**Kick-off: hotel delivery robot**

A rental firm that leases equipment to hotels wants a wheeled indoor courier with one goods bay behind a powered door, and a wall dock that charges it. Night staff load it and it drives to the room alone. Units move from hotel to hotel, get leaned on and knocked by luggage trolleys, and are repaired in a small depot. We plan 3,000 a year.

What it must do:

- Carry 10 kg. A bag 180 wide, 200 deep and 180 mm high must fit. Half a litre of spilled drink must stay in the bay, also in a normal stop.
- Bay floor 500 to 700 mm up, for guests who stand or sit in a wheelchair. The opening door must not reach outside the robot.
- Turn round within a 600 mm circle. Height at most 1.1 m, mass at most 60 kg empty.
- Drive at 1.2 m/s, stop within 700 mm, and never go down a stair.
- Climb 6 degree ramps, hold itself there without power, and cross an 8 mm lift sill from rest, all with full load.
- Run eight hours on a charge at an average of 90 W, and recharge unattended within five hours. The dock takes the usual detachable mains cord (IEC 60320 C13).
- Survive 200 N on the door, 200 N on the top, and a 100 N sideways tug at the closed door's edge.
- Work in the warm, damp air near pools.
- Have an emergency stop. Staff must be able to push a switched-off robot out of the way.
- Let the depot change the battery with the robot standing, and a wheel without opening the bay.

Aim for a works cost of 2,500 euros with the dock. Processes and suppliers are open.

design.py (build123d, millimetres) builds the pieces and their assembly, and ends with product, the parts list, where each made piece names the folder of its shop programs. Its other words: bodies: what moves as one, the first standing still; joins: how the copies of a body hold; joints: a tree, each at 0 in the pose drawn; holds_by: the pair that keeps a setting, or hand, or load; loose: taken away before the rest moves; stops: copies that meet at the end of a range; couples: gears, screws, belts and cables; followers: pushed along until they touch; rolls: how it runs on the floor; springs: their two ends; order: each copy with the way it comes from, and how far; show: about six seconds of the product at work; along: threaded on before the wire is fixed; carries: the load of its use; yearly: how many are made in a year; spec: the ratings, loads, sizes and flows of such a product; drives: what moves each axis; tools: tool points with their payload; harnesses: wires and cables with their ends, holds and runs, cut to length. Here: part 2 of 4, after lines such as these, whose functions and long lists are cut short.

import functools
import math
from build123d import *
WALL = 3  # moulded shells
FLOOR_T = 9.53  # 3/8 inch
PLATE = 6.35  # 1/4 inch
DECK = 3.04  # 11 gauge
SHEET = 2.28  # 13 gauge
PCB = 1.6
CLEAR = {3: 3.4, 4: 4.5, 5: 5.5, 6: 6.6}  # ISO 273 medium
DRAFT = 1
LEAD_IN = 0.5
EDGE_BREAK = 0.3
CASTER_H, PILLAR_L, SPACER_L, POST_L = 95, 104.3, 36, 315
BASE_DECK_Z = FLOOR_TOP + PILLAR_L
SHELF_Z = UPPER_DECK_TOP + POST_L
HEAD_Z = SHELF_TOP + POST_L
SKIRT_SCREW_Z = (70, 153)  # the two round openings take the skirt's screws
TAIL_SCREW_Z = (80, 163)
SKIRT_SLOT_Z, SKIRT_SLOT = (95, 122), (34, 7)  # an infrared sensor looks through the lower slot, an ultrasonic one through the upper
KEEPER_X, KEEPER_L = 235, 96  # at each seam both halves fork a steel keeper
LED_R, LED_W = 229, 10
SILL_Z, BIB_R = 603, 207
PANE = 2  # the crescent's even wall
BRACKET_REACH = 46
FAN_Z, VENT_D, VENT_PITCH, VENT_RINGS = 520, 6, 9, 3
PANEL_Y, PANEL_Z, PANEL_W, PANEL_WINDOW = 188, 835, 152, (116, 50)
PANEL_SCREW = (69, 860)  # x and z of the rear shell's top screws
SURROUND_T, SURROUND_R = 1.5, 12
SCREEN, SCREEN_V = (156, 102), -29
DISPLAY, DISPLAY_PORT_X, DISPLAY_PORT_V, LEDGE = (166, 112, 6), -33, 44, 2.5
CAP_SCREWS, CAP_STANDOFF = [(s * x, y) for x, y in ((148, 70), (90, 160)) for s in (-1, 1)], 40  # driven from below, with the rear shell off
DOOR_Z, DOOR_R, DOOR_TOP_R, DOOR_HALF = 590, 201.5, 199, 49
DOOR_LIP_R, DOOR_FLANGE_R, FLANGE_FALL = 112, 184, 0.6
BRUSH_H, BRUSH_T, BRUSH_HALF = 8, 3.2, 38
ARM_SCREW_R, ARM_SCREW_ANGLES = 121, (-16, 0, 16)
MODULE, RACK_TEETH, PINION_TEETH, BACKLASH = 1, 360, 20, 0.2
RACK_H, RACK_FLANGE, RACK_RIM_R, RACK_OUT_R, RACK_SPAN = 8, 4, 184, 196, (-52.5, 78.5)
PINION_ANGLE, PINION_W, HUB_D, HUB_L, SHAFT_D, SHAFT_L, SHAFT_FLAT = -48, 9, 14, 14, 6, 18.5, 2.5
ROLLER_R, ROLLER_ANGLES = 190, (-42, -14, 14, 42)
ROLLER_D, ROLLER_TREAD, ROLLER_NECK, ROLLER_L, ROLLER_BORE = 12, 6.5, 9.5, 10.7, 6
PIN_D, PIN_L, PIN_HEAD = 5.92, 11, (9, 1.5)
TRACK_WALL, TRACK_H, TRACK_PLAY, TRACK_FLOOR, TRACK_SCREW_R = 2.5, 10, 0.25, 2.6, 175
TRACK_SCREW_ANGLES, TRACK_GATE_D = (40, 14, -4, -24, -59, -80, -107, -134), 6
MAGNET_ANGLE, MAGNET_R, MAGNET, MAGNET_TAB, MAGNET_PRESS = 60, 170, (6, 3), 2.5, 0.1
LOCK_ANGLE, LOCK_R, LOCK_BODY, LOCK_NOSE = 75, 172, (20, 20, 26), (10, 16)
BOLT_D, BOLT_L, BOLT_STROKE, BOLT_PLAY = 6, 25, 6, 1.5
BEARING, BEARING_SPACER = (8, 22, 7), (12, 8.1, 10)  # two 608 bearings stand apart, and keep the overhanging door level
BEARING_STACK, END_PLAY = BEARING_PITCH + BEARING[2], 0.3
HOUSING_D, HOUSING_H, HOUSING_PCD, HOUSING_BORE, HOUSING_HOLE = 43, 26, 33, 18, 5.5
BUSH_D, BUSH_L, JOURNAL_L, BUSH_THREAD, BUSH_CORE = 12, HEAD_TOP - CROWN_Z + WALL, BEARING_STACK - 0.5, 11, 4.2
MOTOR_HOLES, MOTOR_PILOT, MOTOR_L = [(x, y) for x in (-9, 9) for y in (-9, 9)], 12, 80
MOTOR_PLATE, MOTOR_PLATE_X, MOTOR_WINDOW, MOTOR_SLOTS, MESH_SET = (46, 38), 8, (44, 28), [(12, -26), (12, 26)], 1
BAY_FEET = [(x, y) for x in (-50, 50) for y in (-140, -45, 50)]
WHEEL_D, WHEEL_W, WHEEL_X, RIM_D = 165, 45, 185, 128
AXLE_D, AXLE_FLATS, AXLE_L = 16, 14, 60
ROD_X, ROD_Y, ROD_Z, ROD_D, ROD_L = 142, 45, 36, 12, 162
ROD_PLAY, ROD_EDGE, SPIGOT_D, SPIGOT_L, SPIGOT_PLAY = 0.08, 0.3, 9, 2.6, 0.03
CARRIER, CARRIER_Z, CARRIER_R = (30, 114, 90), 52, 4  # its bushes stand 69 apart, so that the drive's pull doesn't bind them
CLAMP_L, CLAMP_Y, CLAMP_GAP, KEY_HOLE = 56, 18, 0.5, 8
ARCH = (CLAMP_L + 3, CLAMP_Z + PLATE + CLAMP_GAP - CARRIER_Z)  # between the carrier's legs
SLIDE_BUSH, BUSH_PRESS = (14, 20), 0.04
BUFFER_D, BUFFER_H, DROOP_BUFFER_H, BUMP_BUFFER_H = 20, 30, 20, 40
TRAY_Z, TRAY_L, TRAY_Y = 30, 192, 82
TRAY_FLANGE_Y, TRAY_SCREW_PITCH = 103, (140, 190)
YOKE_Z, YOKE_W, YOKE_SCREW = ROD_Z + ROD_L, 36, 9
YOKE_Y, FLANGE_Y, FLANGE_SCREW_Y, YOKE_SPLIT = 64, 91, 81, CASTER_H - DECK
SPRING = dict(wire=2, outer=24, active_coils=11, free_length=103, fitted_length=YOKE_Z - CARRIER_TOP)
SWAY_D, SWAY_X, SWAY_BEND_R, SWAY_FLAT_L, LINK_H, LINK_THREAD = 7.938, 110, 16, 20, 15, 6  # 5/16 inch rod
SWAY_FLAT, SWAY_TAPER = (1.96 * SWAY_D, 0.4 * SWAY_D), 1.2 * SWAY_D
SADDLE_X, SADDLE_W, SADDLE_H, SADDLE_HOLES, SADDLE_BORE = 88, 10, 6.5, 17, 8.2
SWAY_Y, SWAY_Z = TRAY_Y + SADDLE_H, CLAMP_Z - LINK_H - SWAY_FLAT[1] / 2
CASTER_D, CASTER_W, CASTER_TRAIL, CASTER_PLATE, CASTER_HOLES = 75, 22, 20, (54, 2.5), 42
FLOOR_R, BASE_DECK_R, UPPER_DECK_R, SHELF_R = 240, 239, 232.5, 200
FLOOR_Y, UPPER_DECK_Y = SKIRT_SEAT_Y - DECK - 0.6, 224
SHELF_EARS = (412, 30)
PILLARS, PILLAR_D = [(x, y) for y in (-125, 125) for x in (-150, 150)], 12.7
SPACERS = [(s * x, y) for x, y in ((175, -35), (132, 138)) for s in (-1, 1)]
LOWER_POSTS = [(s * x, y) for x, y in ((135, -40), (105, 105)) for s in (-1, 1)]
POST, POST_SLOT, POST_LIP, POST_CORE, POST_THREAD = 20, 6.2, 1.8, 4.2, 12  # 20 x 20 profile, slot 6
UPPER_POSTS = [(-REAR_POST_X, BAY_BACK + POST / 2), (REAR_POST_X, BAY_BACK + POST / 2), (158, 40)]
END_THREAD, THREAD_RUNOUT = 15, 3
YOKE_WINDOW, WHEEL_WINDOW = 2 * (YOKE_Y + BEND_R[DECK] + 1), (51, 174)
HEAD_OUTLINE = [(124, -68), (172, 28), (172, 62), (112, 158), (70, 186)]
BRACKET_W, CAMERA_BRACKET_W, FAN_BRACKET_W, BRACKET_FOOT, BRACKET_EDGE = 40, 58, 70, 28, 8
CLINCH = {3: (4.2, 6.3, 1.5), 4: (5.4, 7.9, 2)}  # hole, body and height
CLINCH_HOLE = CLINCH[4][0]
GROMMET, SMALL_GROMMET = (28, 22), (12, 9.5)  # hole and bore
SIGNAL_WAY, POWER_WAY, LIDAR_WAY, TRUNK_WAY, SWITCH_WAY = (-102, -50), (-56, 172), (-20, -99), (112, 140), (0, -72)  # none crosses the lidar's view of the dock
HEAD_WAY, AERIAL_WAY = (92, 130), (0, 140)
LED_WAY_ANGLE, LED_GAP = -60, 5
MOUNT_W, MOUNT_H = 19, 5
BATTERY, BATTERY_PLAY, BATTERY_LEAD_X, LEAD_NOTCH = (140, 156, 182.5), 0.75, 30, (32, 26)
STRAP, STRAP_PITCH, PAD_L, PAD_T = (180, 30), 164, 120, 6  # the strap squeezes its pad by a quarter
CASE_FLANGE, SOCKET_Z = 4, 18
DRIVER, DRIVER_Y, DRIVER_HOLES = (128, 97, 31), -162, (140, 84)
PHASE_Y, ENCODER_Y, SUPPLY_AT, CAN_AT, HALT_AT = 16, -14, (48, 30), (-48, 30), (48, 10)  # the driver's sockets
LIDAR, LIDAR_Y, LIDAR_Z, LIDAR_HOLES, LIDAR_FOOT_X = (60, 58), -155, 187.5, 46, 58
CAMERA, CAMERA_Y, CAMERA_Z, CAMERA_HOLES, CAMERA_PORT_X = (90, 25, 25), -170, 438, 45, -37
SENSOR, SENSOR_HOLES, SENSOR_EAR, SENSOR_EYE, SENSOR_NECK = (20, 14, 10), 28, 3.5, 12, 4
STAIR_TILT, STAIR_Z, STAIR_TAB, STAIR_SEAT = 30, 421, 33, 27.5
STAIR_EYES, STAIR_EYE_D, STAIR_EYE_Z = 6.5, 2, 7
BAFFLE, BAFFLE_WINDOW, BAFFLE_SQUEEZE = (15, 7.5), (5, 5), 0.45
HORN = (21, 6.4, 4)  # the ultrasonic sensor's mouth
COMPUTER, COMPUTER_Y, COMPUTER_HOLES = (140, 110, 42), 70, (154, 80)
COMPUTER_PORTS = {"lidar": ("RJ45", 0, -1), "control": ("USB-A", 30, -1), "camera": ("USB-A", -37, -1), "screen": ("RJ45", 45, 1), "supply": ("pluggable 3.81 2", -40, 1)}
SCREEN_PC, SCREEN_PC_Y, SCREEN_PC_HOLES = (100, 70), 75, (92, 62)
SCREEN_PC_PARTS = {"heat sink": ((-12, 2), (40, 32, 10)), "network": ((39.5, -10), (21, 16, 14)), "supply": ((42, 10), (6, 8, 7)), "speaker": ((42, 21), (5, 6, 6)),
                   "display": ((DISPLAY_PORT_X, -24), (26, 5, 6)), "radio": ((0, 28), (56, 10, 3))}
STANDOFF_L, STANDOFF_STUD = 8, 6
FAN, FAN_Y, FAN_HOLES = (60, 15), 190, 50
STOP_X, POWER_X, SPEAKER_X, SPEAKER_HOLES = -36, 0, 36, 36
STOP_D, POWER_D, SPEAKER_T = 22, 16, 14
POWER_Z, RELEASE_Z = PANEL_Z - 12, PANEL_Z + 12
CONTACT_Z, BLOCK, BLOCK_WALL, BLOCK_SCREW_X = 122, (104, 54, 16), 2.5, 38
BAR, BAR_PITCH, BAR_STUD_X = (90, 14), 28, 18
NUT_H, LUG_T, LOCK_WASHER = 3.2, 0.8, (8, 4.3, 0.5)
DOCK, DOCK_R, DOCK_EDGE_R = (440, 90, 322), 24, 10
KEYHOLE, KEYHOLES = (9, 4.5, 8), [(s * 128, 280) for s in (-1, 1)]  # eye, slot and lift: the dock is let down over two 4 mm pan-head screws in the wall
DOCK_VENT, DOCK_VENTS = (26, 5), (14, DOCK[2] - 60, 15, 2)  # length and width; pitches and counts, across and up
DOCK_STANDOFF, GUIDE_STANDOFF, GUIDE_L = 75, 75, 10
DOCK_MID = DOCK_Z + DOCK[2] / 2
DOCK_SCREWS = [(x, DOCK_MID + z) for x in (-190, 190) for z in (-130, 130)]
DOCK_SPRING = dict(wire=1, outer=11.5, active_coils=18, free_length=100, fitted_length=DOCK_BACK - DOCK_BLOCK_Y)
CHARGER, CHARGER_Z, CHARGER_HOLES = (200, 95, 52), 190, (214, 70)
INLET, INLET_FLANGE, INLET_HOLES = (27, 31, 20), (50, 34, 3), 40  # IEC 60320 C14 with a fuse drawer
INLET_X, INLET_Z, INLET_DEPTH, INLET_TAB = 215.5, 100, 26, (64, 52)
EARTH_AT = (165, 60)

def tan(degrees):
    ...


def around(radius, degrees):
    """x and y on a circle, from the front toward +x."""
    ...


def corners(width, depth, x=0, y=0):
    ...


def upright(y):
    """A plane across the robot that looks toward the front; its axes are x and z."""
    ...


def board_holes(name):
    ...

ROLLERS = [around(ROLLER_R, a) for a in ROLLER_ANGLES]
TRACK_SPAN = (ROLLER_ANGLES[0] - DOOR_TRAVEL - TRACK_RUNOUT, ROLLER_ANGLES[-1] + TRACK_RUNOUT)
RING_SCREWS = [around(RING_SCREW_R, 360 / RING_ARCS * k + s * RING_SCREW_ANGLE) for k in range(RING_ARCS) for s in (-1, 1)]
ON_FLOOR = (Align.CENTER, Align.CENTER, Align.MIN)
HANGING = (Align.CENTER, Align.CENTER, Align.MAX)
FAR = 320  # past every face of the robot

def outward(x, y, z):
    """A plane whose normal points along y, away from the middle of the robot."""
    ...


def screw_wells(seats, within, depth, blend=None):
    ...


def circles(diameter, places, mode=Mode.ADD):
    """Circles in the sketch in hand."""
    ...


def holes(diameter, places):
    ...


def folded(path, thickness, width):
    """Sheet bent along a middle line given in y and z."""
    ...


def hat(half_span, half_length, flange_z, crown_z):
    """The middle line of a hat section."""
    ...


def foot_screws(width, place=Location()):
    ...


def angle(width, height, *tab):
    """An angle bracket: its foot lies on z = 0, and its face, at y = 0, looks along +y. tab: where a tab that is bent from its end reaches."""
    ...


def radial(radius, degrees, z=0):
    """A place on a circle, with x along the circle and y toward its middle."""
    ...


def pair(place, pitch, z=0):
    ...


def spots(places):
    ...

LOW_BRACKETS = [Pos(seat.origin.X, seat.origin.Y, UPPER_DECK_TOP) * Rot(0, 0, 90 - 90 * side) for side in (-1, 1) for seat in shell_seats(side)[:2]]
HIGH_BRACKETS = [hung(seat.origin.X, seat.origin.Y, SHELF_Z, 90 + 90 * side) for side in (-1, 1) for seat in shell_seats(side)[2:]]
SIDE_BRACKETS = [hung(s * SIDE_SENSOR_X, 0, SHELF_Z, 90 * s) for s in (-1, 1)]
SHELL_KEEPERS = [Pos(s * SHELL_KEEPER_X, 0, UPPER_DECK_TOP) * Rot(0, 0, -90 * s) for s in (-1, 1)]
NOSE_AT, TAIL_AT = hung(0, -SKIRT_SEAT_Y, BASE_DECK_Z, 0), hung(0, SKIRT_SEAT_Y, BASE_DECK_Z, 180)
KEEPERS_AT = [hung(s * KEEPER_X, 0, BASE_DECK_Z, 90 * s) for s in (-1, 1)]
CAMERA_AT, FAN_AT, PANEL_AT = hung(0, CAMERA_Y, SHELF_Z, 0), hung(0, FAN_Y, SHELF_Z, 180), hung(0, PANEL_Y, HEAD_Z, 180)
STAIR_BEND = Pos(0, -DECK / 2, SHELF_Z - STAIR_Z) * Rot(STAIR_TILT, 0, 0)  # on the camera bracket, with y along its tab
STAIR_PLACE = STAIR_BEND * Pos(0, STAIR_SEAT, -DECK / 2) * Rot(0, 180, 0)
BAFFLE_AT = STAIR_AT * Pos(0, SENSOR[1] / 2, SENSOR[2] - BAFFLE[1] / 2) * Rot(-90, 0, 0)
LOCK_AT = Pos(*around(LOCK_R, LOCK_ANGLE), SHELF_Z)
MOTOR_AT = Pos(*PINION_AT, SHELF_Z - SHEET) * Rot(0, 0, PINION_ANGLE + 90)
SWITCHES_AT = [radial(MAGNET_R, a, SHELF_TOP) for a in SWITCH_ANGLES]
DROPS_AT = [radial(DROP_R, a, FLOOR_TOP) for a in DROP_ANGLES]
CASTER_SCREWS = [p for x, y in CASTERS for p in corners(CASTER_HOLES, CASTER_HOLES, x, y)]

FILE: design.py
TRAY_SCREWS = corners(*TRAY_SCREW_PITCH)
SADDLE_SCREWS = corners(2 * SADDLE_X, SADDLE_HOLES, 0, SWAY_Z)  # x and z
YOKE_SCREWS = [p for s in (-1, 1) for p in corners(2 * YOKE_SCREW, 2 * FLANGE_SCREW_Y, s * ROD_X)]
STRAP_SCREWS = [(s * STRAP_PITCH / 2, 0) for s in (-1, 1)]
CRADLE_SCREWS = corners(2 * LIDAR_FOOT_X, LIDAR_HOLES, 0, LIDAR_Y)
HOUSING_SCREWS = [around(HOUSING_PCD / 2, a) for a in (0, 120, 240)]
TRACK_SCREWS = [around(TRACK_SCREW_R, a) for a in TRACK_SCREW_ANGLES]
TRACK_GATE = tuple(min(spots(foot_screws(BRACKET_W, HIGH_BRACKETS[0])), key=lambda p: p.X))[:2]


def battery_window(play, notch=True):
    """The battery's way through a deck, in the sketch in hand, with a notch for its lead."""
    RectangleRounded(BATTERY[0] + 2 * play, BATTERY[1] + 2 * play, 3, mode=Mode.SUBTRACT)
    if notch:
        with Locations((BATTERY_LEAD_X, BATTERY[1] / 2)):
            RectangleRounded(LEAD_NOTCH[0], 2 * LEAD_NOTCH[1], 8, mode=Mode.SUBTRACT)


def make_floor_plate():
    with BuildPart() as plate:
        with BuildSketch() as outline:
            Circle(FLOOR_R)
            Rectangle(2 * FAR, 2 * FLOOR_Y, mode=Mode.INTERSECT)
            holes(24, [(0, -FLOOR_Y), (0, FLOOR_Y)])  # room for the skirt brackets' nuts and the range sensor's plug
            Rectangle(2 * WHEEL_X, YOKE_WINDOW, mode=Mode.SUBTRACT)
            with GridLocations(2 * WHEEL_X, 0, 2, 1):
                RectangleRounded(*WHEEL_WINDOW, 10, mode=Mode.SUBTRACT)
            battery_window(BATTERY_PLAY, notch=False)
            fillet([v for v in outline.vertices() if abs(abs(v.Y) - YOKE_WINDOW / 2) < 0.01], 3)
            holes(6, YOKE_SCREWS)
            holes(5, CASTER_SCREWS + TRAY_SCREWS)
            holes(CLEAR[6], PILLARS)
            holes(4, corners(*DRIVER_HOLES, 0, DRIVER_Y))
            holes(3, board_holes("Power") + [p for at in DROPS_AT for p in spots(pair(at, SENSOR_HOLES))])
            holes(SENSOR_EYE + 2, spots(DROPS_AT))
        extrude(amount=FLOOR_T)
    return plate.part


def make_belly_tray():
    """Hangs under the floor plate; the battery stands between its walls, and the rear one carries the anti-roll bar."""
    with BuildPart() as tray:
        add(folded(hat(TRAY_Y - DECK / 2, TRAY_FLANGE_Y, CASTER_H - TRAY_Z - DECK / 2, DECK / 2), DECK, TRAY_L))
        with BuildSketch():
            circles(CLEAR[5], TRAY_SCREWS)
        extrude(amount=CASTER_H, mode=Mode.SUBTRACT)
        with BuildSketch(upright(TRAY_Y)):
            circles(4, [(x, z - TRAY_Z) for x, z in SADDLE_SCREWS])
        extrude(amount=DECK, mode=Mode.SUBTRACT)
    return tray.part


def rod_yoke(height):
    """Half of a wheel's frame, with a buffer; two holes, reamed after bending, take the guide rods' spigots."""
    with BuildPart() as yoke:
        add(folded(hat(YOKE_Y - DECK / 2, FLANGE_Y, DECK / 2, height + DECK / 2), DECK, YOKE_W))
        with BuildSketch():
            circles(CLEAR[6], corners(2 * YOKE_SCREW, 2 * FLANGE_SCREW_Y) + [(0, 0)])
            circles(SPIGOT_D, [(0, -ROD_Y), (0, ROD_Y)])
        extrude(amount=height + DECK, mode=Mode.SUBTRACT)
    return yoke.part


def make_spring_yoke():
    return rod_yoke(YOKE_Z - YOKE_SPLIT)


def make_lower_yoke():
    with BuildPart() as yoke:
        add(rod_yoke(YOKE_SPLIT - ROD_Z))
        with GridLocations(0, 2 * CLAMP_Y, 1, 2):  # a key reaches the axle clamp's screws from below
            Hole(KEY_HOLE / 2)
    return yoke.part


def make_battery_strap():
    with BuildPart() as strap:
        with BuildSketch():
            RectangleRounded(*STRAP, 4)
            holes(CLEAR[3], STRAP_SCREWS)
        extrude(amount=DECK)
    return strap.part


def make_base_deck():
    with BuildPart() as deck:
        with BuildSketch():
            Circle(BASE_DECK_R)
            with Locations((0, LIDAR_Y)):
                RectangleRounded(LIDAR[0] + 3, LIDAR[0] + 3, 7, mode=Mode.SUBTRACT)
            battery_window(BATTERY_PLAY)
            holes(CLEAR[6], PILLARS + SPACERS)
            holes(3, STRAP_SCREWS + [p for at in KEEPERS_AT for p in spots(foot_screws(BRACKET_W, at))])
            holes(3, RING_SCREWS + CRADLE_SCREWS + spots(foot_screws(BRACKET_W, NOSE_AT) + foot_screws(BLOCK[0], TAIL_AT)))
            holes(GROMMET[0], [SIGNAL_WAY, POWER_WAY])
            holes(SMALL_GROMMET[0], [around(LED_R, LED_WAY_ANGLE)])
        extrude(amount=DECK)
    return deck.part


def make_upper_deck():
    """Its rim backs the shells at their seams; cooling air comes in past its two flats. The battery lifts out through it, once the computer is off."""
    with BuildPart() as deck:
        with BuildSketch():
            Circle(UPPER_DECK_R)
            Rectangle(2 * FAR, 2 * UPPER_DECK_Y, mode=Mode.INTERSECT)
            battery_window(2 * BATTERY_PLAY)
            RectangleRounded(STRAP[0] + 4, STRAP[1] + 4, 4, mode=Mode.SUBTRACT)
            holes(CLEAR[6], SPACERS)
            holes(CLEAR[5], LOWER_POSTS)
            holes(3, board_holes("Control") + corners(*COMPUTER_HOLES, 0, COMPUTER_Y) + [p for at in LOW_BRACKETS + SHELL_KEEPERS for p in spots(foot_screws(BRACKET_W, at))])
            holes(GROMMET[0], [SIGNAL_WAY, POWER_WAY, LIDAR_WAY])
        extrude(amount=DECK)
    return deck.part


def make_shelf():
    feet = [(BRACKET_W, at) for at in HIGH_BRACKETS + SIDE_BRACKETS] + [(CAMERA_BRACKET_W, CAMERA_AT), (FAN_BRACKET_W, FAN_AT)]
    with BuildPart() as shelf:
        with BuildSketch():
            Circle(SHELF_R)
            RectangleRounded(*SHELF_EARS, 4)  # ears that back the side strips
            holes(CLEAR[6], BAY_FEET)
            holes(CLEAR[5], LOWER_POSTS + UPPER_POSTS)
            holes(3, [p for width, at in feet for p in spots(foot_screws(width, at))] + spots(MOTOR_AT * Pos(p) for p in MOTOR_SLOTS))
            holes(3, board_holes("Door") + TRACK_SCREWS + [p for at in SWITCHES_AT for p in spots(pair(at, SENSOR_HOLES))])
            with Locations(MOTOR_AT * Pos(MOTOR_PLATE_X, 0, SHEET - SHELF_Z)):
                RectangleRounded(*MOTOR_WINDOW, 3, mode=Mode.SUBTRACT)
            holes(3, spots(pair(LOCK_AT, SENSOR_HOLES)))
            holes(LOCK_NOSE[0] + 0.3, [LOCK_AT.position])
            holes(GROMMET[0], [TRUNK_WAY, SWITCH_WAY])
        extrude(amount=DECK)
    return shelf.part


def make_motor_plate():
    """Its slots set the mesh."""
    with BuildPart() as plate:
        with BuildSketch():
            with Locations((MOTOR_PLATE_X, 0)):
                RectangleRounded(*MOTOR_PLATE, 4)
            with Locations((MOTOR_SLOTS[0][0], 0)):
                SlotCenterToCenter(2 * MOTOR_SLOTS[1][1], 14, rotation=90)
            with Locations(MOTOR_SLOTS):
                SlotCenterToCenter(2 * MESH_SET, CLEAR[3], mode=Mode.SUBTRACT)
            holes(CLEAR[3], MOTOR_HOLES)
            holes(MOTOR_PILOT + 0.3, [(0, 0)])
        extrude(amount=SHEET)
    return plate.part


def make_head_plate():
    with BuildPart() as plate:
        with BuildSketch() as outline:
            Polygon(*HEAD_OUTLINE, *[(-x, y) for x, y in HEAD_OUTLINE[::-1]], align=None)
            fillet(outline.vertices(), 10)
            holes(CLEAR[5], UPPER_POSTS)
            holes(CLEAR[4], CAP_SCREWS)
            holes(3, corners(*SCREEN_PC_HOLES, 0, SCREEN_PC_Y) + HOUSING_SCREWS + spots(foot_screws(PANEL_W, PANEL_AT)))
            holes(HOUSING_BORE, [(0, 0)])
            holes(GROMMET[0], [HEAD_WAY, AERIAL_WAY])
        extrude(amount=DECK)
    return plate.part


def make_shell_bracket():
    """Takes a shell's screw, or a range sensor behind a side strip."""
    with BuildPart() as bracket:
        add(angle(BRACKET_W, BRACKET_REACH + 10))
        with BuildSketch(Plane.XZ):
            circles(CLINCH_HOLE, [(0, BRACKET_REACH)])
            circles(3, spots(pair(Pos(0, BRACKET_REACH), SENSOR_HOLES)))
        extrude(amount=DECK, mode=Mode.SUBTRACT)
    return bracket.part


def make_nose_bracket():
    """Holds the front skirt, and the sensors behind its two slots."""
    with BuildPart() as bracket:
        add(angle(BRACKET_W, BASE_DECK_Z - SKIRT_SCREW_Z[0] + 9))
        with BuildSketch(Plane.XZ):
            circles(CLINCH_HOLE, [(0, BASE_DECK_Z - z) for z in SKIRT_SCREW_Z + SKIRT_SLOT_Z[:1]])
            circles(3, [p for z in SKIRT_SLOT_Z for p in spots(pair(Pos(0, BASE_DECK_Z - z), SENSOR_HOLES))])
        extrude(amount=DECK, mode=Mode.SUBTRACT)
    return bracket.part


def make_tail_bracket():
    """Holds the rear skirt and the charging contacts."""
    with BuildPart() as bracket:
        add(angle(BLOCK[0], BASE_DECK_Z - TAIL_SCREW_Z[0] + 9))
        with BuildSketch(Plane.XZ):
            circles(CLINCH_HOLE, [(0, BASE_DECK_Z - z) for z in TAIL_SCREW_Z] + spots(pair(Pos(0, BASE_DECK_Z - CONTACT_Z), 2 * BLOCK_SCREW_X)))
            with Locations((0, BASE_DECK_Z - CONTACT_Z)):
                RectangleRounded(2 * BAR_STUD_X + 20, BAR_PITCH + 18, 6)
        extrude(amount=DECK, mode=Mode.SUBTRACT)
    return bracket.part


def make_skirt_keeper():
    return angle(BRACKET_W, KEEPER_L)


def make_camera_bracket():
    """The camera looks level; the stair sensor lies on the tab below it."""
    tip = (STAIR_BEND * Pos(0, STAIR_TAB)).position
    with BuildPart() as bracket:
        add(angle(CAMERA_BRACKET_W, SHELF_Z - STAIR_Z, (tip.Y, tip.Z)))
        with BuildSketch(Plane.XZ):
            circles(CLEAR[3], spots(pair(Pos(0, SHELF_Z - CAMERA_Z), CAMERA_HOLES)))
        extrude(amount=DECK, mode=Mode.SUBTRACT)
        with Locations(pair(STAIR_PLACE, SENSOR_HOLES)):
            Cylinder(1.5, DECK, align=HANGING, mode=Mode.SUBTRACT)
    return bracket.part


def make_fan_bracket():
    with BuildPart() as bracket:
        add(angle(FAN_BRACKET_W, SHELF_Z - FAN_Z + FAN_BRACKET_W / 2))
        with BuildSketch(Plane.XZ):
            circles(FAN[0] - 4, [(0, SHELF_Z - FAN_Z)])
            circles(3, corners(FAN_HOLES, FAN_HOLES, 0, SHELF_Z - FAN_Z))
        extrude(amount=DECK, mode=Mode.SUBTRACT)
    return bracket.part


def make_control_panel():
    drop = HEAD_Z - PANEL_Z
    with BuildPart() as panel:
        add(angle(PANEL_W, drop + PANEL_WINDOW[1] / 2 + 5))
        with BuildSketch(Plane.XZ):
            circles(STOP_D + 0.3, [(-STOP_X, drop)])  # IEC 60947-5-1
            circles(POWER_D + 0.2, [(-POWER_X, HEAD_Z - z) for z in (POWER_Z, RELEASE_Z)])
            circles(CLINCH_HOLE, [(s * PANEL_SCREW[0], HEAD_Z - PANEL_SCREW[1]) for s in (-1, 1)])
            circles(CLEAR[3], [(-SPEAKER_X, drop + s * SPEAKER_HOLES / 2) for s in (-1, 1)])
            with Locations((-SPEAKER_X, drop)), GridLocations(0, 6, 1, 4):
                SlotOverall(24, 3)
        extrude(amount=DECK, mode=Mode.SUBTRACT)
    return panel.part


def make_lidar_cradle():
    depth = BASE_DECK_Z - LIDAR_Z
    with BuildPart() as cradle:
        add(folded(hat(LIDAR[0] / 2 + 10, LIDAR_FOOT_X + BRACKET_EDGE, depth - SHEET / 2, -SHEET / 2), SHEET, LIDAR[0]))
        with BuildSketch():
            circles(CLEAR[3], corners(LIDAR_HOLES, 2 * LIDAR_FOOT_X) + corners(LIDAR_HOLES, LIDAR_HOLES))
        extrude(amount=depth, both=True, mode=Mode.SUBTRACT)
    return cradle.part


def make_door_arm():
    """Carries the door's lip from the pivot on the robot's axis."""
    half = ARM_SCREW_ANGLES[-1] + 5
    with BuildPart() as arm:
        with BuildSketch() as outline:
            with BuildLine():
                rim = ThreePointArc([around(ARM_SCREW_R + 9, a) for a in (-half, 0, half)])
                Polyline(rim @ 1, (14, 14), (-14, 14), rim @ 0)
            make_face()
            fillet(outline.vertices(), 6)
            holes(CLEAR[5], [(0, 0)])
            holes(3, [around(ARM_SCREW_R, a) for a in ARM_SCREW_ANGLES])
            holes(36, [(0, -80)])
        extrude(amount=DECK)
    return arm.part


def make_contact_bar():
    with BuildPart() as bar:
        with BuildSketch():
            SlotOverall(*BAR)
            holes(4, [(-BAR_STUD_X, 0), (BAR_STUD_X, 0)])
        extrude(amount=DECK)
    return bar.part


# Turned, milled and sawn pieces


def strut(diameter, length):
    """A round bar with an M6 thread in each end."""
    with BuildPart() as bar:
        Cylinder(diameter / 2, length, align=ON_FLOOR)
        chamfer(bar.edges().filter_by(GeomType.CIRCLE), LEAD_IN)
        with Locations(Pos(0, 0, length), Rot(180, 0, 0)):
            Cylinder(3, END_THREAD, align=HANGING, mode=Mode.SUBTRACT)
            Cylinder(2.5, END_THREAD + THREAD_RUNOUT, align=HANGING, mode=Mode.SUBTRACT)
    return bar.part


def make_pillar():
    return strut(PILLAR_D, PILLAR_L)


def make_scan_spacer():
    return strut(PILLAR_D, SPACER_L)


def make_guide_rod():
    """A spigot at each end sets it in its yoke; z = 0 is the lower shoulder."""
    with BuildPart() as rod:
        with Locations((0, 0, -SPIGOT_L)):
            add(strut(SPIGOT_D - SPIGOT_PLAY, ROD_L + 2 * SPIGOT_L))
        add(tube(ROD_D - ROD_PLAY, SPIGOT_D - 1, ROD_L))
        chamfer(rod.edges().filter_by(GeomType.CIRCLE).group_by(SortBy.RADIUS)[-1], ROD_EDGE)
    return rod.part


def make_wheel_carrier():
    """The axle's flats lie in the slot over the arch; two bushes sit in each upright bore."""
    with BuildPart() as carrier:
        with BuildSketch():
            RectangleRounded(*CARRIER[:2], CARRIER_R)
        extrude(amount=CARRIER[2])
        Box(CARRIER[0], *ARCH, align=ON_FLOOR, mode=Mode.SUBTRACT)
        Box(CARRIER[0], AXLE_D + 0.1, ARCH[1] + AXLE_FLATS - CLAMP_GAP, align=ON_FLOOR, mode=Mode.SUBTRACT)
        with Locations(Pos(0, 0, CARRIER[2]), Rot(180, 0, 0)), GridLocations(0, 2 * ROD_Y, 1, 2):
            CounterSinkHole(SLIDE_BUSH[0] / 2, SLIDE_BUSH[0] / 2 + LEAD_IN, counter_sink_angle=90)
        with Locations((0, 0, ARCH[1])), GridLocations(0, 2 * CLAMP_Y, 1, 2):
            Cylinder(3, END_THREAD, align=ON_FLOOR, mode=Mode.SUBTRACT)
            Cylinder(2.5, END_THREAD + THREAD_RUNOUT, align=ON_FLOOR, mode=Mode.SUBTRACT)
    return carrier.part


def make_axle_clamp():
    """Its two screws, at 3.5 N m, hold the axle's flats against three times the motor's peak torque. Its tongue takes the anti-roll bar's link."""
    reach = ROD_X - SWAY_X
    with BuildPart() as clamp:
        with BuildSketch() as outline:
            RectangleRounded(CARRIER[0], CLAMP_L, CARRIER_R)
            with Locations((-reach / 2, 0)):
                SlotCenterToCenter(reach, BUFFER_D + 2)
            fillet([v for v in outline.vertices() if abs(v.Y) < CLAMP_Y and abs(v.X + CARRIER[0] / 2) < 0.01], CARRIER_R)
            holes(CLEAR[6], [(0, -CLAMP_Y), (0, CLAMP_Y)])
            holes(6, [(-reach, 0)])
        extrude(amount=PLATE)
    return clamp.part


def make_anti_roll_bar():
    """A U of tempered rod with flattened ends; the origin lies between its two eyes."""
    neck = SWAY_FLAT_L / 2 + SWAY_TAPER
    with BuildPart() as bar:
        with BuildLine() as path:
            FilletPolyline((-SWAY_X, neck), (-SWAY_X, SWAY_Y), (SWAY_X, SWAY_Y), (SWAY_X, neck), radius=SWAY_BEND_R)
        with BuildSketch(outward(-SWAY_X, neck, 0)):
            Circle(SWAY_D / 2)
        sweep(path=path.wire())
        for x in (-SWAY_X, SWAY_X):
            with BuildSketch(outward(x, neck, 0)):
                Circle(SWAY_D / 2)
            with BuildSketch(outward(x, SWAY_FLAT_L / 2, 0)):
                Rectangle(*SWAY_FLAT)
            loft()
            with Locations((x, 0)):
                Box(SWAY_FLAT[0], SWAY_FLAT_L, SWAY_FLAT[1])
                Hole(CLEAR[6] / 2)
    return bar.part


def tube(outside, bore, length):
    with BuildPart() as ring:
        Cylinder(outside / 2, length, align=ON_FLOOR)
        Hole(bore / 2)
    return ring.part


def make_wheel_spring():
    return tube(SPRING["outer"], SPRING["outer"] - 2 * SPRING["wire"], SPRING["fitted_length"])


def make_dock_spring():
    return tube(DOCK_SPRING["outer"], DOCK_SPRING["outer"] - 2 * DOCK_SPRING["wire"], DOCK_SPRING["fitted_length"])


def post_outline():
    """The 20 x 20 profile with four 6 mm T-slots."""
    face, mouth = POST / 2, POST_SLOT / 2
    half = [(4, 2.8), (6.7, 5.5), (face - POST_LIP, 5.5), (face - POST_LIP, mouth), (face, mouth), (face, face - 1)]
    side = [(x, -y) for x, y in half[::-1]] + half
    return [(c * x - s * y, s * x + c * y) for c, s in ((1, 0), (0, 1), (-1, 0), (0, -1)) for x, y in side]


def make_post():
    with BuildPart() as post:
        with BuildSketch():
            Polygon(*post_outline(), align=None)
            Circle(POST_CORE / 2, mode=Mode.SUBTRACT)
        extrude(amount=POST_L)
        with Locations(Pos(0, 0, POST_L), Rot(180, 0, 0)):
            Cylinder(2.5, POST_THREAD, align=HANGING, mode=Mode.SUBTRACT)
    return post.part


def lathed(profile):
    """A solid of revolution from rows of diameter and height."""
    with BuildPart() as piece:
        with BuildSketch(Plane.XZ):
            Polygon(*[(d / 2, z) for d, z in profile], align=None)
        revolve(axis=Axis.Z)
    return piece.part


def make_pivot_housing():
    """A cap that holds the outer rings of both 608 bearings over the head plate; their one seat is H7. It floats on its screws until the door, standing in its track, has centred it."""
    with BuildPart() as housing:
        Cylinder(HOUSING_D / 2, HOUSING_H, align=ON_FLOOR)
        Cylinder(BEARING[1] / 2, BEARING_STACK + END_PLAY, align=ON_FLOOR, mode=Mode.SUBTRACT)
        chamfer(housing.edges().group_by(Axis.Z)[0], LEAD_IN)
        Hole(HOUSING_BORE / 2)
        with Locations(HOUSING_SCREWS):
            Hole(HOUSING_HOLE / 2)
    return housing.part


def make_pivot_bush():
    """Tapped M5 at both ends: one screw holds it on the door arm, the other clamps the bearings' inner rings and their spacer on its journal."""
    with BuildPart() as bush:
        Cylinder(BUSH_D / 2, BUSH_L, align=ON_FLOOR)
        Cylinder(BEARING[0] / 2, BUSH_L + JOURNAL_L, align=ON_FLOOR)
        chamfer(bush.edges().group_by(Axis.Z)[-1], 0.3)
        Hole(BUSH_CORE / 2)
        with Locations(Pos(0, 0, BUSH_L + JOURNAL_L), Rot(180, 0, 0)):
            Cylinder(2.5, BUSH_THREAD, align=HANGING, mode=Mode.SUBTRACT)
    return bush.part


def make_door_roller():
    with BuildPart() as roller:
        Cylinder(ROLLER_D / 2, ROLLER_TREAD, align=ON_FLOOR)
        Cylinder(ROLLER_NECK / 2, ROLLER_L, align=ON_FLOOR)
        Hole(ROLLER_BORE / 2)
    return roller.part


def make_roller_pin():
    """Tapped through M3: its screw also clamps the rack to the door."""
    with BuildPart() as pin:
        Cylinder(PIN_D / 2, PIN_L, align=ON_FLOOR)
        chamfer(pin.edges().group_by(Axis.Z)[-1], 0.3)
        Cylinder(PIN_HEAD[0] / 2, PIN_HEAD[1], align=HANGING)
        Hole(1.5)
    return pin.part


def make_door_pinion():
    pitch = MODULE * PINION_TEETH / 2
    base, tip, root = pitch * math.cos(math.radians(20)), pitch + MODULE, pitch - 1.25 * MODULE

    def flank(radius, side):
        roll = math.acos(min(base / radius, 1))
        half = math.pi / 2 / PINION_TEETH + tan(20) - math.radians(20) - math.tan(roll) + roll
        return radius * math.cos(half), side * radius * math.sin(half)

    with BuildSketch() as tooth:
        with BuildLine():
            for side in (-1, 1):
                ThreePointArc([flank(r, side) for r in (base, pitch, tip)])
            Line(flank(tip, -1), flank(tip, 1))
            Polyline(flank(base, -1), flank(root - 0.5, -1), flank(root - 0.5, 1), flank(base, 1))
        make_face()
    with BuildPart() as pinion:
        with BuildSketch():
            Circle(root)
            with PolarLocations(0, PINION_TEETH):
                add(tooth.sketch)
        extrude(amount=PINION_W)
        Cylinder(HUB_D / 2, HUB_L, align=HANGING)
        Hole(SHAFT_D / 2)
        with Locations(Pos(0, 0, -HUB_L / 2) * Rot(0, 90, 0)):
            Cylinder(1.5, HUB_D, align=ON_FLOOR, mode=Mode.SUBTRACT)
    return pinion.part


# Small mouldings


def sector(inner, outer, span):
    with BuildSketch() as sketch:
        with BuildLine():
            arcs = [ThreePointArc([around(r, a) for a in (span[0], sum(span) / 2, span[1])]) for r in (inner, outer)]
            for end in (0, 1):
                Line(arcs[0] @ end, arcs[1] @ end)
        make_face()
    return sketch.sketch


def make_door_rack():
    """A sector of an internal gear, with a flange for the door, a cup for the magnet and an eye for the lock's bolt."""
    pitch, step = MODULE * RACK_TEETH / 2, 360 / RACK_TEETH
    gap = [(pitch + depth, side * math.degrees((math.pi * MODULE / 4 + BACKLASH / 2 - depth * tan(20)) / pitch))
           for depth, side in ((-MODULE, -1), (1.25 * MODULE, -1), (1.25 * MODULE, 1), (-MODULE, 1))]
    first, last = RACK_SPAN
    teeth = [around(r, first + (k + 0.5) * step + a) for k in range(round((last - first) / step)) for r, a in gap]
    roots = [around(pitch + 1.25 * MODULE, a) for a in RACK_SPAN]  # it ends in a gap on both sides, so that every tooth is whole
    with BuildPart() as rack:
        with BuildSketch():
            with BuildLine():
                rim = ThreePointArc([around(RACK_RIM_R, a) for a in (last, 0, first)])
                Polyline(rim @ 1, roots[0], *teeth[2:-2], roots[1], rim @ 0)
            make_face()
        extrude(amount=RACK_H, dir=(0, 0, -1))
        with BuildSketch():
            add(sector(RACK_RIM_R - 1, RACK_OUT_R, RACK_SPAN))
            add(sector(MAGNET_R - 5, RACK_RIM_R, (MAGNET_ANGLE - MAGNET_TAB, MAGNET_ANGLE + MAGNET_TAB)))
            add(sector(LOCK_R - 9, RACK_RIM_R, (2 * LOCK_ANGLE - last, last)))
            holes(BOLT_D + BOLT_PLAY, [LOCK_AT.position])
        extrude(amount=RACK_FLANGE, dir=(0, 0, -1))
        with BuildSketch(Plane.XZ.rotated((0, 0, -90 - DOOR_HALF))):  # a seat that follows the draft of the door's flange
            rise = FLANGE_FALL * (RACK_OUT_R - DOOR_FLANGE_R) / (DOOR_R - DOOR_FLANGE_R)
            Polygon((DOOR_FLANGE_R, 0), (RACK_OUT_R, 0), (RACK_OUT_R, rise), align=None)
        revolve(axis=Axis.Z, revolution_arc=2 * DOOR_HALF)
        with Locations(ROLLERS):
            Hole(CLEAR[3] / 2)
        with Locations(around(MAGNET_R, MAGNET_ANGLE)):
            Cylinder(MAGNET[0] / 2 + 1.8, MAGNET[1] + 1.5, align=HANGING)
            Cylinder((MAGNET[0] - MAGNET_PRESS) / 2, MAGNET[1], align=HANGING, mode=Mode.SUBTRACT)
    return rack.part


def track_section(half, foot, flare):
    with BuildSketch() as sketch:
        top = half + flare * (TRACK_H - foot) * tan(DRAFT)
        Polygon((ROLLER_R - half, foot), (ROLLER_R + half, foot), (ROLLER_R + top, TRACK_H), (ROLLER_R - top, TRACK_H), align=None)
    return sketch.sketch

def track_moulding():
    """A curved channel for the door's rollers, shut at both ends."""
    half, (first, last) = ROLLER_D / 2 + TRACK_PLAY, TRACK_SPAN
    end = math.degrees(TRACK_WALL / ROLLER_R)
    with BuildPart() as groove:
        revolve(Plane.XZ.rotated((0, 0, first - 90)) * track_section(half, TRACK_FLOOR, 1), Axis.Z, last - first)
        fillet(groove.edges() - groove.edges().group_by(Axis.Z)[-1], TRACK_WALL / 2)
    with BuildPart() as track:
        revolve(Plane.XZ.rotated((0, 0, first - end - 90)) * track_section(half + TRACK_WALL, 0, -1), Axis.Z, last - first + 2 * end)
        with BuildSketch():
            with Locations([radial(TRACK_SCREW_R + 2, a) for a in TRACK_SCREW_ANGLES]):
                RectangleRounded(10, 15, 3)
        extrude(amount=WALL)
        fillet(track.edges(Select.NEW).group_by(Axis.Z)[-1], TRACK_WALL / 2)
        add(groove.part, mode=Mode.SUBTRACT)
        with Locations(TRACK_GATE):  # the sprue is drilled out over a bracket's screw, and leaves room for its tip
            Hole(TRACK_GATE_D / 2)
    return track.part


def make_door_track():
    """Its screw holes are drilled once it has shrunk, so that they meet the shelf's."""
    with BuildPart() as track:
        add(track_moulding())
        with Locations(TRACK_SCREWS):
            Hole(CLEAR[3] / 2)
    return track.part


def make_bar_saddle():
    """Half of a bearing of the anti-roll bar; two lie face to face at z = 0."""
    with BuildPart() as saddle:
        with BuildSketch():
            SlotCenterToCenter(SADDLE_HOLES, SADDLE_W, rotation=90)
        extrude(amount=SADDLE_H, taper=DRAFT)
        Cylinder(SADDLE_BORE / 2, 2 * SADDLE_W, rotation=(0, 90, 0), mode=Mode.SUBTRACT)
        with GridLocations(0, SADDLE_HOLES, 1, 2):
            Hole(CLEAR[4] / 2)
    return saddle.part


def make_sensor_baffle():
    """A wedge of black rubber between the stair sensor's face, z = 0, and the crescent: its web keeps the sender's light from the receiver."""
    pane = BAFFLE_AT.inverse() * Solid.make_cylinder(BIB_R - PANE + BAFFLE_SQUEEZE, SILL_Z)
    with BuildPart() as baffle:
        with BuildSketch():
            RectangleRounded(*BAFFLE, 1)
            with GridLocations(STAIR_EYES, 0, 2, 1):
                RectangleRounded(*BAFFLE_WINDOW, 0.5, mode=Mode.SUBTRACT)
        extrude(amount=SENSOR[2])
        add(pane, mode=Mode.INTERSECT)
    return baffle.part


@functools.cache
def block_body(inset=0):
    with BuildPart() as body:
        with BuildSketch():
            RectangleRounded(BLOCK[0] - 2 * inset, BLOCK[1] - 2 * inset, 6 - inset)
        extrude(amount=BLOCK[2] - inset, taper=DRAFT)
        fillet(body.edges().group_by(Axis.Z)[-1], 3.5 - inset)
    return body.part


def block_seats():
    return [Plane((s * BLOCK_SCREW_X, 0, 0)) for s in (-1, 1)]


def make_contact_block():
    """Insulates two contact bars; the robot and the dock have one each."""
    with BuildPart() as block:
        add(block_body())
        add(block_body(BLOCK_WALL), mode=Mode.SUBTRACT)
        screw_wells(block_seats(), block_body(), BLOCK[2])
        with GridLocations(2 * BAR_STUD_X, BAR_PITCH, 2, 2):
            Hole(CLEAR[4] / 2)
    return block.part


def dock_back_sheet():
    """Carries all that is electric in the dock; a tab folds up for the mains inlet. Its x runs up the dock."""
    root = INLET_X - 10
    with BuildPart() as plate:
        with BuildSketch(Plane.XY.rotated((0, 0, -90))):
            with Locations((0, DOCK_MID)):
                RectangleRounded(DOCK[0], DOCK[2], DOCK_R)
                with GridLocations(*DOCK_VENTS):
                    SlotOverall(*DOCK_VENT, rotation=90, mode=Mode.SUBTRACT)
            with Locations((root, INLET_Z)):
                Rectangle(30, INLET_TAB[0] + 6, align=(Align.MIN, Align.CENTER), mode=Mode.SUBTRACT)
            holes(KEYHOLE[0], KEYHOLES)
            with Locations([(x, z + KEYHOLE[2] / 2) for x, z in KEYHOLES]):
                SlotCenterToCenter(KEYHOLE[2], KEYHOLE[1], rotation=90, mode=Mode.SUBTRACT)
            holes(CLEAR[4], DOCK_SCREWS)
            holes(CLEAR[3], spots(pair(Pos(0, CONTACT_Z), 2 * BLOCK_SCREW_X)))
            holes(CLINCH_HOLE, corners(*CHARGER_HOLES, 0, CHARGER_Z))
            holes(4, [EARTH_AT])
        extrude(amount=SHEET)
        with Locations((INLET_Z, 0)):
            add(folded([(-root, SHEET / 2), (SHEET / 2 - INLET_X, SHEET / 2), (SHEET / 2 - INLET_X, INLET_TAB[1])], SHEET, INLET_TAB[0]))
        with BuildSketch(upright(SHEET - INLET_X)):
            with Locations((INLET_Z, SHEET + INLET_DEPTH)):
                RectangleRounded(INLET[0] + 0.6, INLET[1] + 0.6, 2)
                with GridLocations(INLET_HOLES, 0, 2, 1):
                    Circle(CLINCH[3][0] / 2)
        extrude(amount=SHEET, mode=Mode.SUBTRACT)
    return plate.part


def make_dock_back_plate():
    """The edges that a hand meets are broken: both of the rim, and the outer ones of the vents and keyholes."""
    with BuildPart() as plate:
        add(dock_back_sheet())
        rounds = plate.edges().filter_by(GeomType.CIRCLE).filter_by(lambda e: abs(e.radius - DOCK_R) < 0.01)
        rim = [e for e in plate.edges().filter_by(Plane.XY) if e.vertices() & rounds.vertices()]
        slots = [e for opening in plate.faces().sort_by(Axis.Z)[0].inner_wires() if len(opening.edges()) > 1 for e in opening.edges()]
        chamfer(rim + slots, EDGE_BREAK)
    return plate.part


# Standard parts


def make_screw(d, length, head="button"):
    """ISO 7380 button head or ISO 4762 cap screw."""
    across, high, key = {"button": {3: (5.7, 1.65, 2), 4: (7.6, 2.2, 2.5), 5: (9.5, 2.75, 3), 6: (10.5, 3.3, 4)}, "cap": {6: (10, 6, 5)}}[head][d]
    with BuildPart() as screw:
        with BuildSketch(Plane.XZ):
            with BuildLine():
                edge = (across / 2, high * (0.15 if head == "button" else 0.9))
                crown = (across * (0.25 if head == "button" else 0.45), high)
                Polyline(crown, (0, high), (0, -length), (0.4 * d, -length), (d / 2, 0.1 * d - length), (d / 2, 0), (across / 2, 0), edge)
                RadiusArc(edge, crown, -0.6 * across) if head == "button" else Line(edge, crown)
            make_face()
        revolve(axis=Axis.Z)
        with BuildSketch(Plane.XY.offset(high)):
            RegularPolygon(key / 2, 6, major_radius=False)
        extrude(amount=-0.55 * high, mode=Mode.SUBTRACT)
    return screw.part


def make_nut():
    """ISO 4032 M4."""
    with BuildPart() as nut:
        with BuildSketch():
            RegularPolygon(3.5, 6, major_radius=False)
            Circle(2, mode=Mode.SUBTRACT)
        extrude(amount=NUT_H)
    return nut.part


def make_flange_screw():
    """ISO 7380-2 M4x10."""
    with BuildPart() as screw:
        add(make_screw(4, 10))
        Cylinder(4.7, 0.8, align=ON_FLOOR)
    return screw.part


def make_clinch_nut(d):
    hole, body, high = CLINCH[d]
    return lathed([(d, high), (body, high), (body, 0), (hole, 0), (hole, -0.9), (d, -0.9)])


def make_rubber_foot(across, high):
    return lathed([(0, 0), (across, 0), (0.84 * across, -high), (0, -high)])


def make_standoff(d, length, across, stud=True):
    """A hexagon spacer, tapped at the top, with a stud or a second thread below."""
    with BuildPart() as standoff:
        with BuildSketch():
            RegularPolygon(across / 2, 6, major_radius=False)
        extrude(amount=length)
        with Locations((0, 0, length)):
            Cylinder(d / 2, min(2.5 * d, length - 2), align=HANGING, mode=Mode.SUBTRACT)
        if stud:
            Cylinder(d / 2, STANDOFF_STUD, align=HANGING)
        else:
            Cylinder(d / 2, 2.5 * d, align=ON_FLOOR, mode=Mode.SUBTRACT)
    return standoff.part


def make_slot_nut():
    """For the 6 mm slot; z = 0 bears behind the lips."""
    with BuildPart() as nut:
        with BuildSketch(Plane.XZ):
            Polygon((2.9, 1), (-2.9, 1), (-2.9, 0), (-5, 0), (-5, -1.5), (-3, -3.5), (3, -3.5), (5, -1.5), (5, 0), (2.9, 0), align=None)
        extrude(amount=5, both=True)
        Hole(2)
    return nut.part


def make_grommet(hole, bore):
    return lathed([(bore, -2), (hole, -2), (hole + 2, 0), (hole, 0), (hole, DECK), (hole + 6, DECK), (hole + 6, DECK + 2), (bore, DECK + 2)])


def make_tie_mount():
    with BuildPart() as mount:
        add(make_pad(MOUNT_W, MOUNT_W, 1.5, 2))
        Box(10, 6, MOUNT_H, align=ON_FLOOR)
        with Locations((0, 0, 1.5)):
            Box(5.5, 6, 2, align=ON_FLOOR, mode=Mode.SUBTRACT)
    return mount.part


def make_buffer(high):
    return lathed([(6, 0), (BUFFER_D, 0), (BUFFER_D, high - 1), (BUFFER_D - 2, high), (0, high), (0, 9), (6, 9)])


def make_bar_link():
    """A rubber mount, tapped below, with a stud above."""
    return lathed([(6, 0), (BUFFER_D, 0), (BUFFER_D, LINK_H), (6, LINK_H), (6, LINK_H + LINK_THREAD), (0, LINK_H + LINK_THREAD), (0, LINK_THREAD), (6, LINK_THREAD)])


def make_shoulder_screw():
    return lathed([(0, 3), (7, 3), (7, 0), (4, 0), (4, -GUIDE_L), (3, -GUIDE_L), (3, -GUIDE_L - 6), (0, -GUIDE_L - 6)])


def make_disc(diameter, height):
    with BuildPart() as disc:
        Cylinder(diameter / 2, height, align=ON_FLOOR)
    return disc.part


def make_pad(width, depth, height, corner=1):
    with BuildPart() as pad:
        with BuildSketch():
            RectangleRounded(width, depth, corner)
        extrude(amount=height)
    return pad.part


# Bought units


def make_hub_stator():
    """The fixed axle with its flats and the wound core; z points inboard."""
    with BuildPart() as stator:
        Cylinder(RIM_D / 2 - 9, 26)
        with Locations((0, 0, 4 - WHEEL_W / 2)):
            Cylinder(AXLE_D / 2, AXLE_L + WHEEL_W / 2 - 4, align=ON_FLOOR)
        with Locations([(0, s * (AXLE_FLATS / 2 + 2), WHEEL_X - ROD_X - CARRIER[0] / 2) for s in (-1, 1)]):
            Box(AXLE_D, 4, AXLE_L, align=ON_FLOOR, mode=Mode.SUBTRACT)
    return stator.part


def make_hub_rotor():
    side, inside = WHEEL_W / 2, RIM_D - 16
    with BuildPart() as rotor:
        add(lathed([(0, -side), (50, -side), (100, 3 - side), (RIM_D, 3 - side), (RIM_D, side - 3), (100, side - 3), (44, side), (AXLE_D + 0.06, side),
                    (AXLE_D + 0.06, 13.1), (inside, 13.1), (inside, -13.1), (AXLE_D + 0.06, -13.1), (AXLE_D + 0.06, 3 - side), (0, 3 - side)]))
        with PolarLocations(RIM_D / 2 - 5, 6):  # the covers' screws
            Cylinder(2.7, WHEEL_W - 3)
    return rotor.part


def make_tyre():
    with BuildPart() as tyre:
        Cylinder(WHEEL_D / 2, WHEEL_W)
        fillet(tyre.edges().filter_by(GeomType.CIRCLE), 10)
        Hole(RIM_D / 2)
        with Locations([(0, 0, z - 1) for z in (-8, 0, 8)]):
            add(tube(WHEEL_D + 2, WHEEL_D - 4, 2), mode=Mode.SUBTRACT)
    return tyre.part


def make_caster_plate():
    with BuildPart() as plate:
        with BuildSketch():
            RectangleRounded(CASTER_PLATE[0], CASTER_PLATE[0], 5)
            holes(CLEAR[5], corners(CASTER_HOLES, CASTER_HOLES))
        extrude(amount=-CASTER_PLATE[1])
        add(lathed([(0, 0), (36, 0), (36, -7), (12, -7), (12, -13.1), (18, -13.1), (18, -15), (0, -15)]))  # race and kingpin
    return plate.part


def make_caster_fork():
    axle = (CASTER_TRAIL, CASTER_D / 2 - CASTER_H)
    with BuildPart() as fork:
        with BuildSketch(Plane.YZ):
            Polygon((-12, -12), (axle[0] - 6, axle[1] - 4), (axle[0] + 7, axle[1] + 1), (12, -12), align=None)
            circles(15, [axle])
        extrude(amount=CASTER_W / 2 + 2.6, both=True)
        Box(CASTER_W + 0.2, FAR, FAR, mode=Mode.SUBTRACT)
        add(lathed([(12.06, -7.05), (38, -7.05), (38, -13.05), (12.06, -13.05)]))
        with Locations((0, *axle)):
            Cylinder(4, CASTER_W + 8, rotation=(0, 90, 0))
    return fork.part


def make_caster_wheel():
    with BuildPart() as wheel:
        Cylinder(CASTER_D / 2, CASTER_W)
        fillet(wheel.edges().filter_by(GeomType.CIRCLE), 6)
        Hole(4.03)
    return wheel.part


def make_battery():
    with BuildPart() as battery:
        Box(*BATTERY, align=ON_FLOOR)
        fillet(battery.edges(), 4)
        with Locations((0, 0, BATTERY[2])):  # a sunk handle
            Box(90, 80, 28, align=HANGING, mode=Mode.SUBTRACT)
            Box(90, STRAP[1], 8, align=HANGING)
    return battery.part


def flanged_case(size, d, screws, sockets=(), fins=0):
    """A case between two mounting flanges; sockets are rows of middle and size."""
    with BuildPart() as case:
        with BuildSketch():
            RectangleRounded(screws[0] + 10, size[1], 3)
            holes(CLEAR[d], corners(*screws))
        extrude(amount=CASE_FLANGE)
        add(make_pad(*size, 3))
        if fins:
            with Locations((0, 0, size[2])), GridLocations(8, 0, fins, 1):
                Box(5, size[1], 14, mode=Mode.SUBTRACT)
        for middle, box in sockets:
            with Locations(middle):
                Box(*box, mode=Mode.SUBTRACT)
    return case.part


def make_servo_driver():
    ends = [((s * DRIVER[0] / 2, y, SOCKET_Z), size) for s in (-1, 1) for y, size in ((PHASE_Y, (16, 15.8, 15.5)), (ENCODER_Y, (10, 22.8, 6.2)))]
    top = [((*SUPPLY_AT, DRIVER[2]), (16, 8.7, 4)), ((*CAN_AT, DRIVER[2]), (10.3, 6.2, 10)), ((*HALT_AT, DRIVER[2]), (7.8, 6.2, 10))]
    return flanged_case(DRIVER, 4, DRIVER_HOLES, ends + top)


def make_computer():
    sizes = {"RJ45": (14, 4, 13.5), "USB-A": (16.5, 4, 8.5), "pluggable 3.81 2": (9, 4, 11.5)}  # the sockets' mouths
    return flanged_case(COMPUTER, 3, COMPUTER_HOLES, [((x, s * COMPUTER[1] / 2, SOCKET_Z), sizes[kind]) for kind, x, s in COMPUTER_PORTS.values()], 15)


def make_charger():
    return flanged_case(CHARGER, 4, CHARGER_HOLES)


def make_mains_inlet():
    """IEC 60320 C14, with a drawer for its fuse; the panel's face is z = 0."""
    face = INLET_FLANGE[2]
    with BuildPart() as inlet:
        add(make_pad(*INLET_FLANGE, 6))
        with Locations((0, 0, -INLET[2])):
            add(make_pad(*INLET, 2))
        with GridLocations(INLET_HOLES, 0, 2, 1):
            Hole(CLEAR[3] / 2)
        with Locations((0, 5.5, face)):
            Box(24.5, 16.5, 17, align=HANGING, mode=Mode.SUBTRACT)
            with Locations((-7, -2, -17), (7, -2, -17), (0, 2, -17)):
                Box(2, 4, 13, align=ON_FLOOR)
        with Locations((0, -9.5, face)):
            Box(24.5, 9, 0.5, align=HANGING, mode=Mode.SUBTRACT)
    return inlet.part


def make_lidar():
    with BuildPart() as lidar:
        add(make_pad(LIDAR[0], LIDAR[0], 38, 6))
        add(lathed([(0, 38), (54, 38), (50, LIDAR[1] - 2), (46, LIDAR[1]), (0, LIDAR[1])]))
        with GridLocations(LIDAR_HOLES, LIDAR_HOLES, 2, 2):
            Cylinder(1.5, 7, align=ON_FLOOR, mode=Mode.SUBTRACT)
    return lidar.part


def make_depth_camera():
    with BuildPart() as camera:
        with BuildSketch():
            RectangleRounded(*CAMERA[:2], 6)
        extrude(amount=CAMERA[2])
        with GridLocations(CAMERA_HOLES, 0, 2, 1):
            Cylinder(1.5, 5, align=ON_FLOOR, mode=Mode.SUBTRACT)
        with Locations([(x, 0, CAMERA[2]) for x in (-32, -17, 10, 32)]):  # lenses and projector
            Cylinder(4.5, 1, align=HANGING, mode=Mode.SUBTRACT)
        with Locations((CAMERA_PORT_X, 0, 0)):
            Box(7, 12.5, 13, mode=Mode.SUBTRACT)
    return camera.part


def eared(height):
    """A small sensor case with two screw ears."""
    with BuildPart() as case:
        with BuildSketch():
            SlotCenterToCenter(SENSOR_HOLES, 8)
            holes(CLEAR[3], spots(pair(Location(), SENSOR_HOLES)))
        extrude(amount=SENSOR_EAR)
        add(make_pad(*SENSOR[:2], height, 2))
    return case.part


def make_range_sensor():
    with BuildPart() as sensor:
        add(eared(SENSOR[2]))
        Cylinder(CLINCH_HOLE / 2 - 0.2, SENSOR_NECK, align=HANGING)  # its socket reaches through the bracket
        with Locations(pair(Pos(0, 0, SENSOR[2]), 9)):
            Cylinder(3, 1, align=HANGING, mode=Mode.SUBTRACT)
    return sensor.part


def make_ultrasonic_sensor():
    """Sender and receiver share a horn, which stands in the skirt's slot."""
    with BuildPart() as sensor:
        add(eared(SENSOR[2]))
        with BuildSketch(Plane.XY.offset(SENSOR[2])):
            SlotOverall(*HORN[:2])
            with GridLocations(10, 0, 2, 1):
                SlotOverall(9, 4.6, mode=Mode.SUBTRACT)
        extrude(amount=HORN[2])
    return sensor.part


def make_stair_sensor():
    """It looks along +y."""
    with BuildPart() as sensor:
        add(eared(SENSOR[2]))
        with Locations(pair(Pos(0, SENSOR[1] / 2), STAIR_EYES, STAIR_EYE_Z)):
            Cylinder(STAIR_EYE_D / 2, 0.6, rotation=(90, 0, 0), mode=Mode.SUBTRACT)
    return sensor.part


def make_drop_sensor():
    with BuildPart() as sensor:
        add(eared(SENSOR[2]))
        Cylinder(SENSOR_EYE / 2, SENSOR_NECK, align=HANGING)
    return sensor.part


def make_gearmotor():
    """Planetary gearhead, motor can and encoder; the mounting face is z = 0."""
    with BuildPart() as motor:
        add(lathed([(0, 2.5), (MOTOR_PILOT, 2.5), (MOTOR_PILOT, 0), (32, 0), (32, -30), (28, -30), (28, -68), (26, -68), (26, -MOTOR_L), (0, -MOTOR_L)]))
        with Locations(MOTOR_HOLES):
            Cylinder(1.5, 7, align=HANGING, mode=Mode.SUBTRACT)
        add(lathed([(0, 3), (SHAFT_D + 0.06, 3), (SHAFT_D + 0.06, -7.95), (20.2, -7.95), (20.2, -16.05), (SHAFT_D + 0.06, -16.05), (SHAFT_D + 0.06, -23), (0, -23)]), mode=Mode.SUBTRACT)
    return motor.part


def make_gearmotor_shaft():
    with BuildPart() as shaft:
        add(lathed([(0, SHAFT_L), (SHAFT_D - 0.02, SHAFT_L), (SHAFT_D - 0.02, -8), (20, -8), (20, -16), (SHAFT_D, -16), (SHAFT_D, -22), (0, -22)]))
        with Locations((SHAFT_FLAT + 1, 0, 6.5)):
            Box(2, SHAFT_D, SHAFT_L, align=ON_FLOOR, mode=Mode.SUBTRACT)
    return shaft.part


def make_door_lock():
    """A pull solenoid, whose nose guides the bolt through the shelf; the mounting face is z = 0."""
    bore, end = BOLT_D + 0.06, -LOCK_BODY[2]
    with BuildPart() as lock:
        add(eared(SENSOR[2]), rotation=(180, 0, 0))
        add(make_pad(*LOCK_BODY, 2), rotation=(180, 0, 0))
        add(make_disc(*LOCK_NOSE))
        add(lathed([(0, BOLT_L), (bore, BOLT_L), (bore, -4), (10.2, -4), (10.2, -16 - BOLT_STROKE), (bore, -16 - BOLT_STROKE), (bore, end), (0, end)]), mode=Mode.SUBTRACT)
    return lock.part


def make_lock_bolt():
    """The unit's own spring throws it; the knob below draws it by hand."""
    knob = -LOCK_BODY[2] - 5
    return lathed([(0, BOLT_L), (BOLT_D - 2, BOLT_L), (BOLT_D, BOLT_L - 1), (BOLT_D, -4), (10, -4), (10, -16), (BOLT_D, -16), (BOLT_D, knob), (14, knob), (14, knob - 3), (0, knob - 3)])


def make_fan():
    with BuildPart() as fan:
        with BuildSketch():
            RectangleRounded(FAN[0], FAN[0], 4)
            Circle(FAN[0] / 2 - 2, mode=Mode.SUBTRACT)
            holes(CLEAR[3], corners(FAN_HOLES, FAN_HOLES))
            Circle(12)
        extrude(amount=FAN[1])
        with PolarLocations(20, 4):
            Box(18, 3, 2, align=ON_FLOOR)
        with Locations((0, 0, FAN[1] / 2 + 1)), PolarLocations(18.5, 7):  # blades
            Box(16, 12, 1, rotation=(40, 0, 0))
    return fan.part


def make_stop_button():
    """Its 40 mm mushroom stands 12 proud of the shell, and latches after 4.5."""
    return lathed([(0, 32), (28, 31), (40, 26), (40, 21), (22, 18), (22, 12), (29, 12), (29, 0), (STOP_D, 0), (STOP_D, -30), (0, -30)])


def make_power_button():
    return lathed([(0, 2.5), (12, 2.5), (12, 2), (16, 2), (18, 0), (POWER_D, 0), (POWER_D, -24), (0, -24)])


def make_panel_nut(bore):
    with BuildPart() as nut:
        with BuildSketch():
            RegularPolygon(bore / 2 + 1.5, 6, major_radius=False)
            Circle(bore / 2, mode=Mode.SUBTRACT)
        extrude(amount=3)
    return nut.part


def make_speaker():
    with BuildPart() as speaker:
        add(make_pad(34, SPEAKER_HOLES + 8, SPEAKER_T, 4))
        Cone(14, 6, 3, align=ON_FLOOR, mode=Mode.SUBTRACT)
        with GridLocations(0, SPEAKER_HOLES, 1, 2):
            Cylinder(1.5, 9, align=ON_FLOOR, mode=Mode.SUBTRACT)
    return speaker.part


def make_display():
    """The touch glass stands flush in the surround; the frame is taped behind it."""
    with BuildPart() as display:
        add(make_pad(*SCREEN, SURROUND_T))
        Box(*DISPLAY, align=HANGING)
        with Locations((DISPLAY_PORT_X, DISPLAY_PORT_V + 3, -DISPLAY[2])):
            Box(26, 6, 3, align=HANGING)
    return display.part


def make_screen_computer():
    with BuildPart() as computer:
        with BuildSketch():
            RectangleRounded(*SCREEN_PC, 3)
            holes(3.2, corners(*SCREEN_PC_HOLES))
        extrude(amount=PCB)
        for (x, y), size in SCREEN_PC_PARTS.values():
            with Locations((x, y, PCB)):
                Box(*size, align=ON_FLOOR)
    return computer.part


def make_door_seal():
    """A brush behind the sill, drawn free: the door squeezes it by a fifth, and runs onto it over ends that are cut on the slant."""
    with BuildPart() as seal:
        with BuildSketch():
            with BuildLine():
                arcs = [ThreePointArc([around(r, k * half) for k in (-1, 0, 1)]) for r, half in ((BIB_R - WALL, BRUSH_HALF), (BIB_R - WALL - BRUSH_T, BRUSH_HALF - 3))]
                for end in (0, 1):
                    Line(arcs[0] @ end, arcs[1] @ end)
            make_face()
        extrude(amount=BRUSH_H, dir=(0, 0, -1))
    return seal.part


def make_led_strip():
    with BuildPart() as strip:
        extrude(sector(LED_R - LED_W / 2, LED_R + LED_W / 2, (LED_GAP, 360 - LED_GAP / 2)), amount=2, dir=(0, 0, 1))
    return strip.part
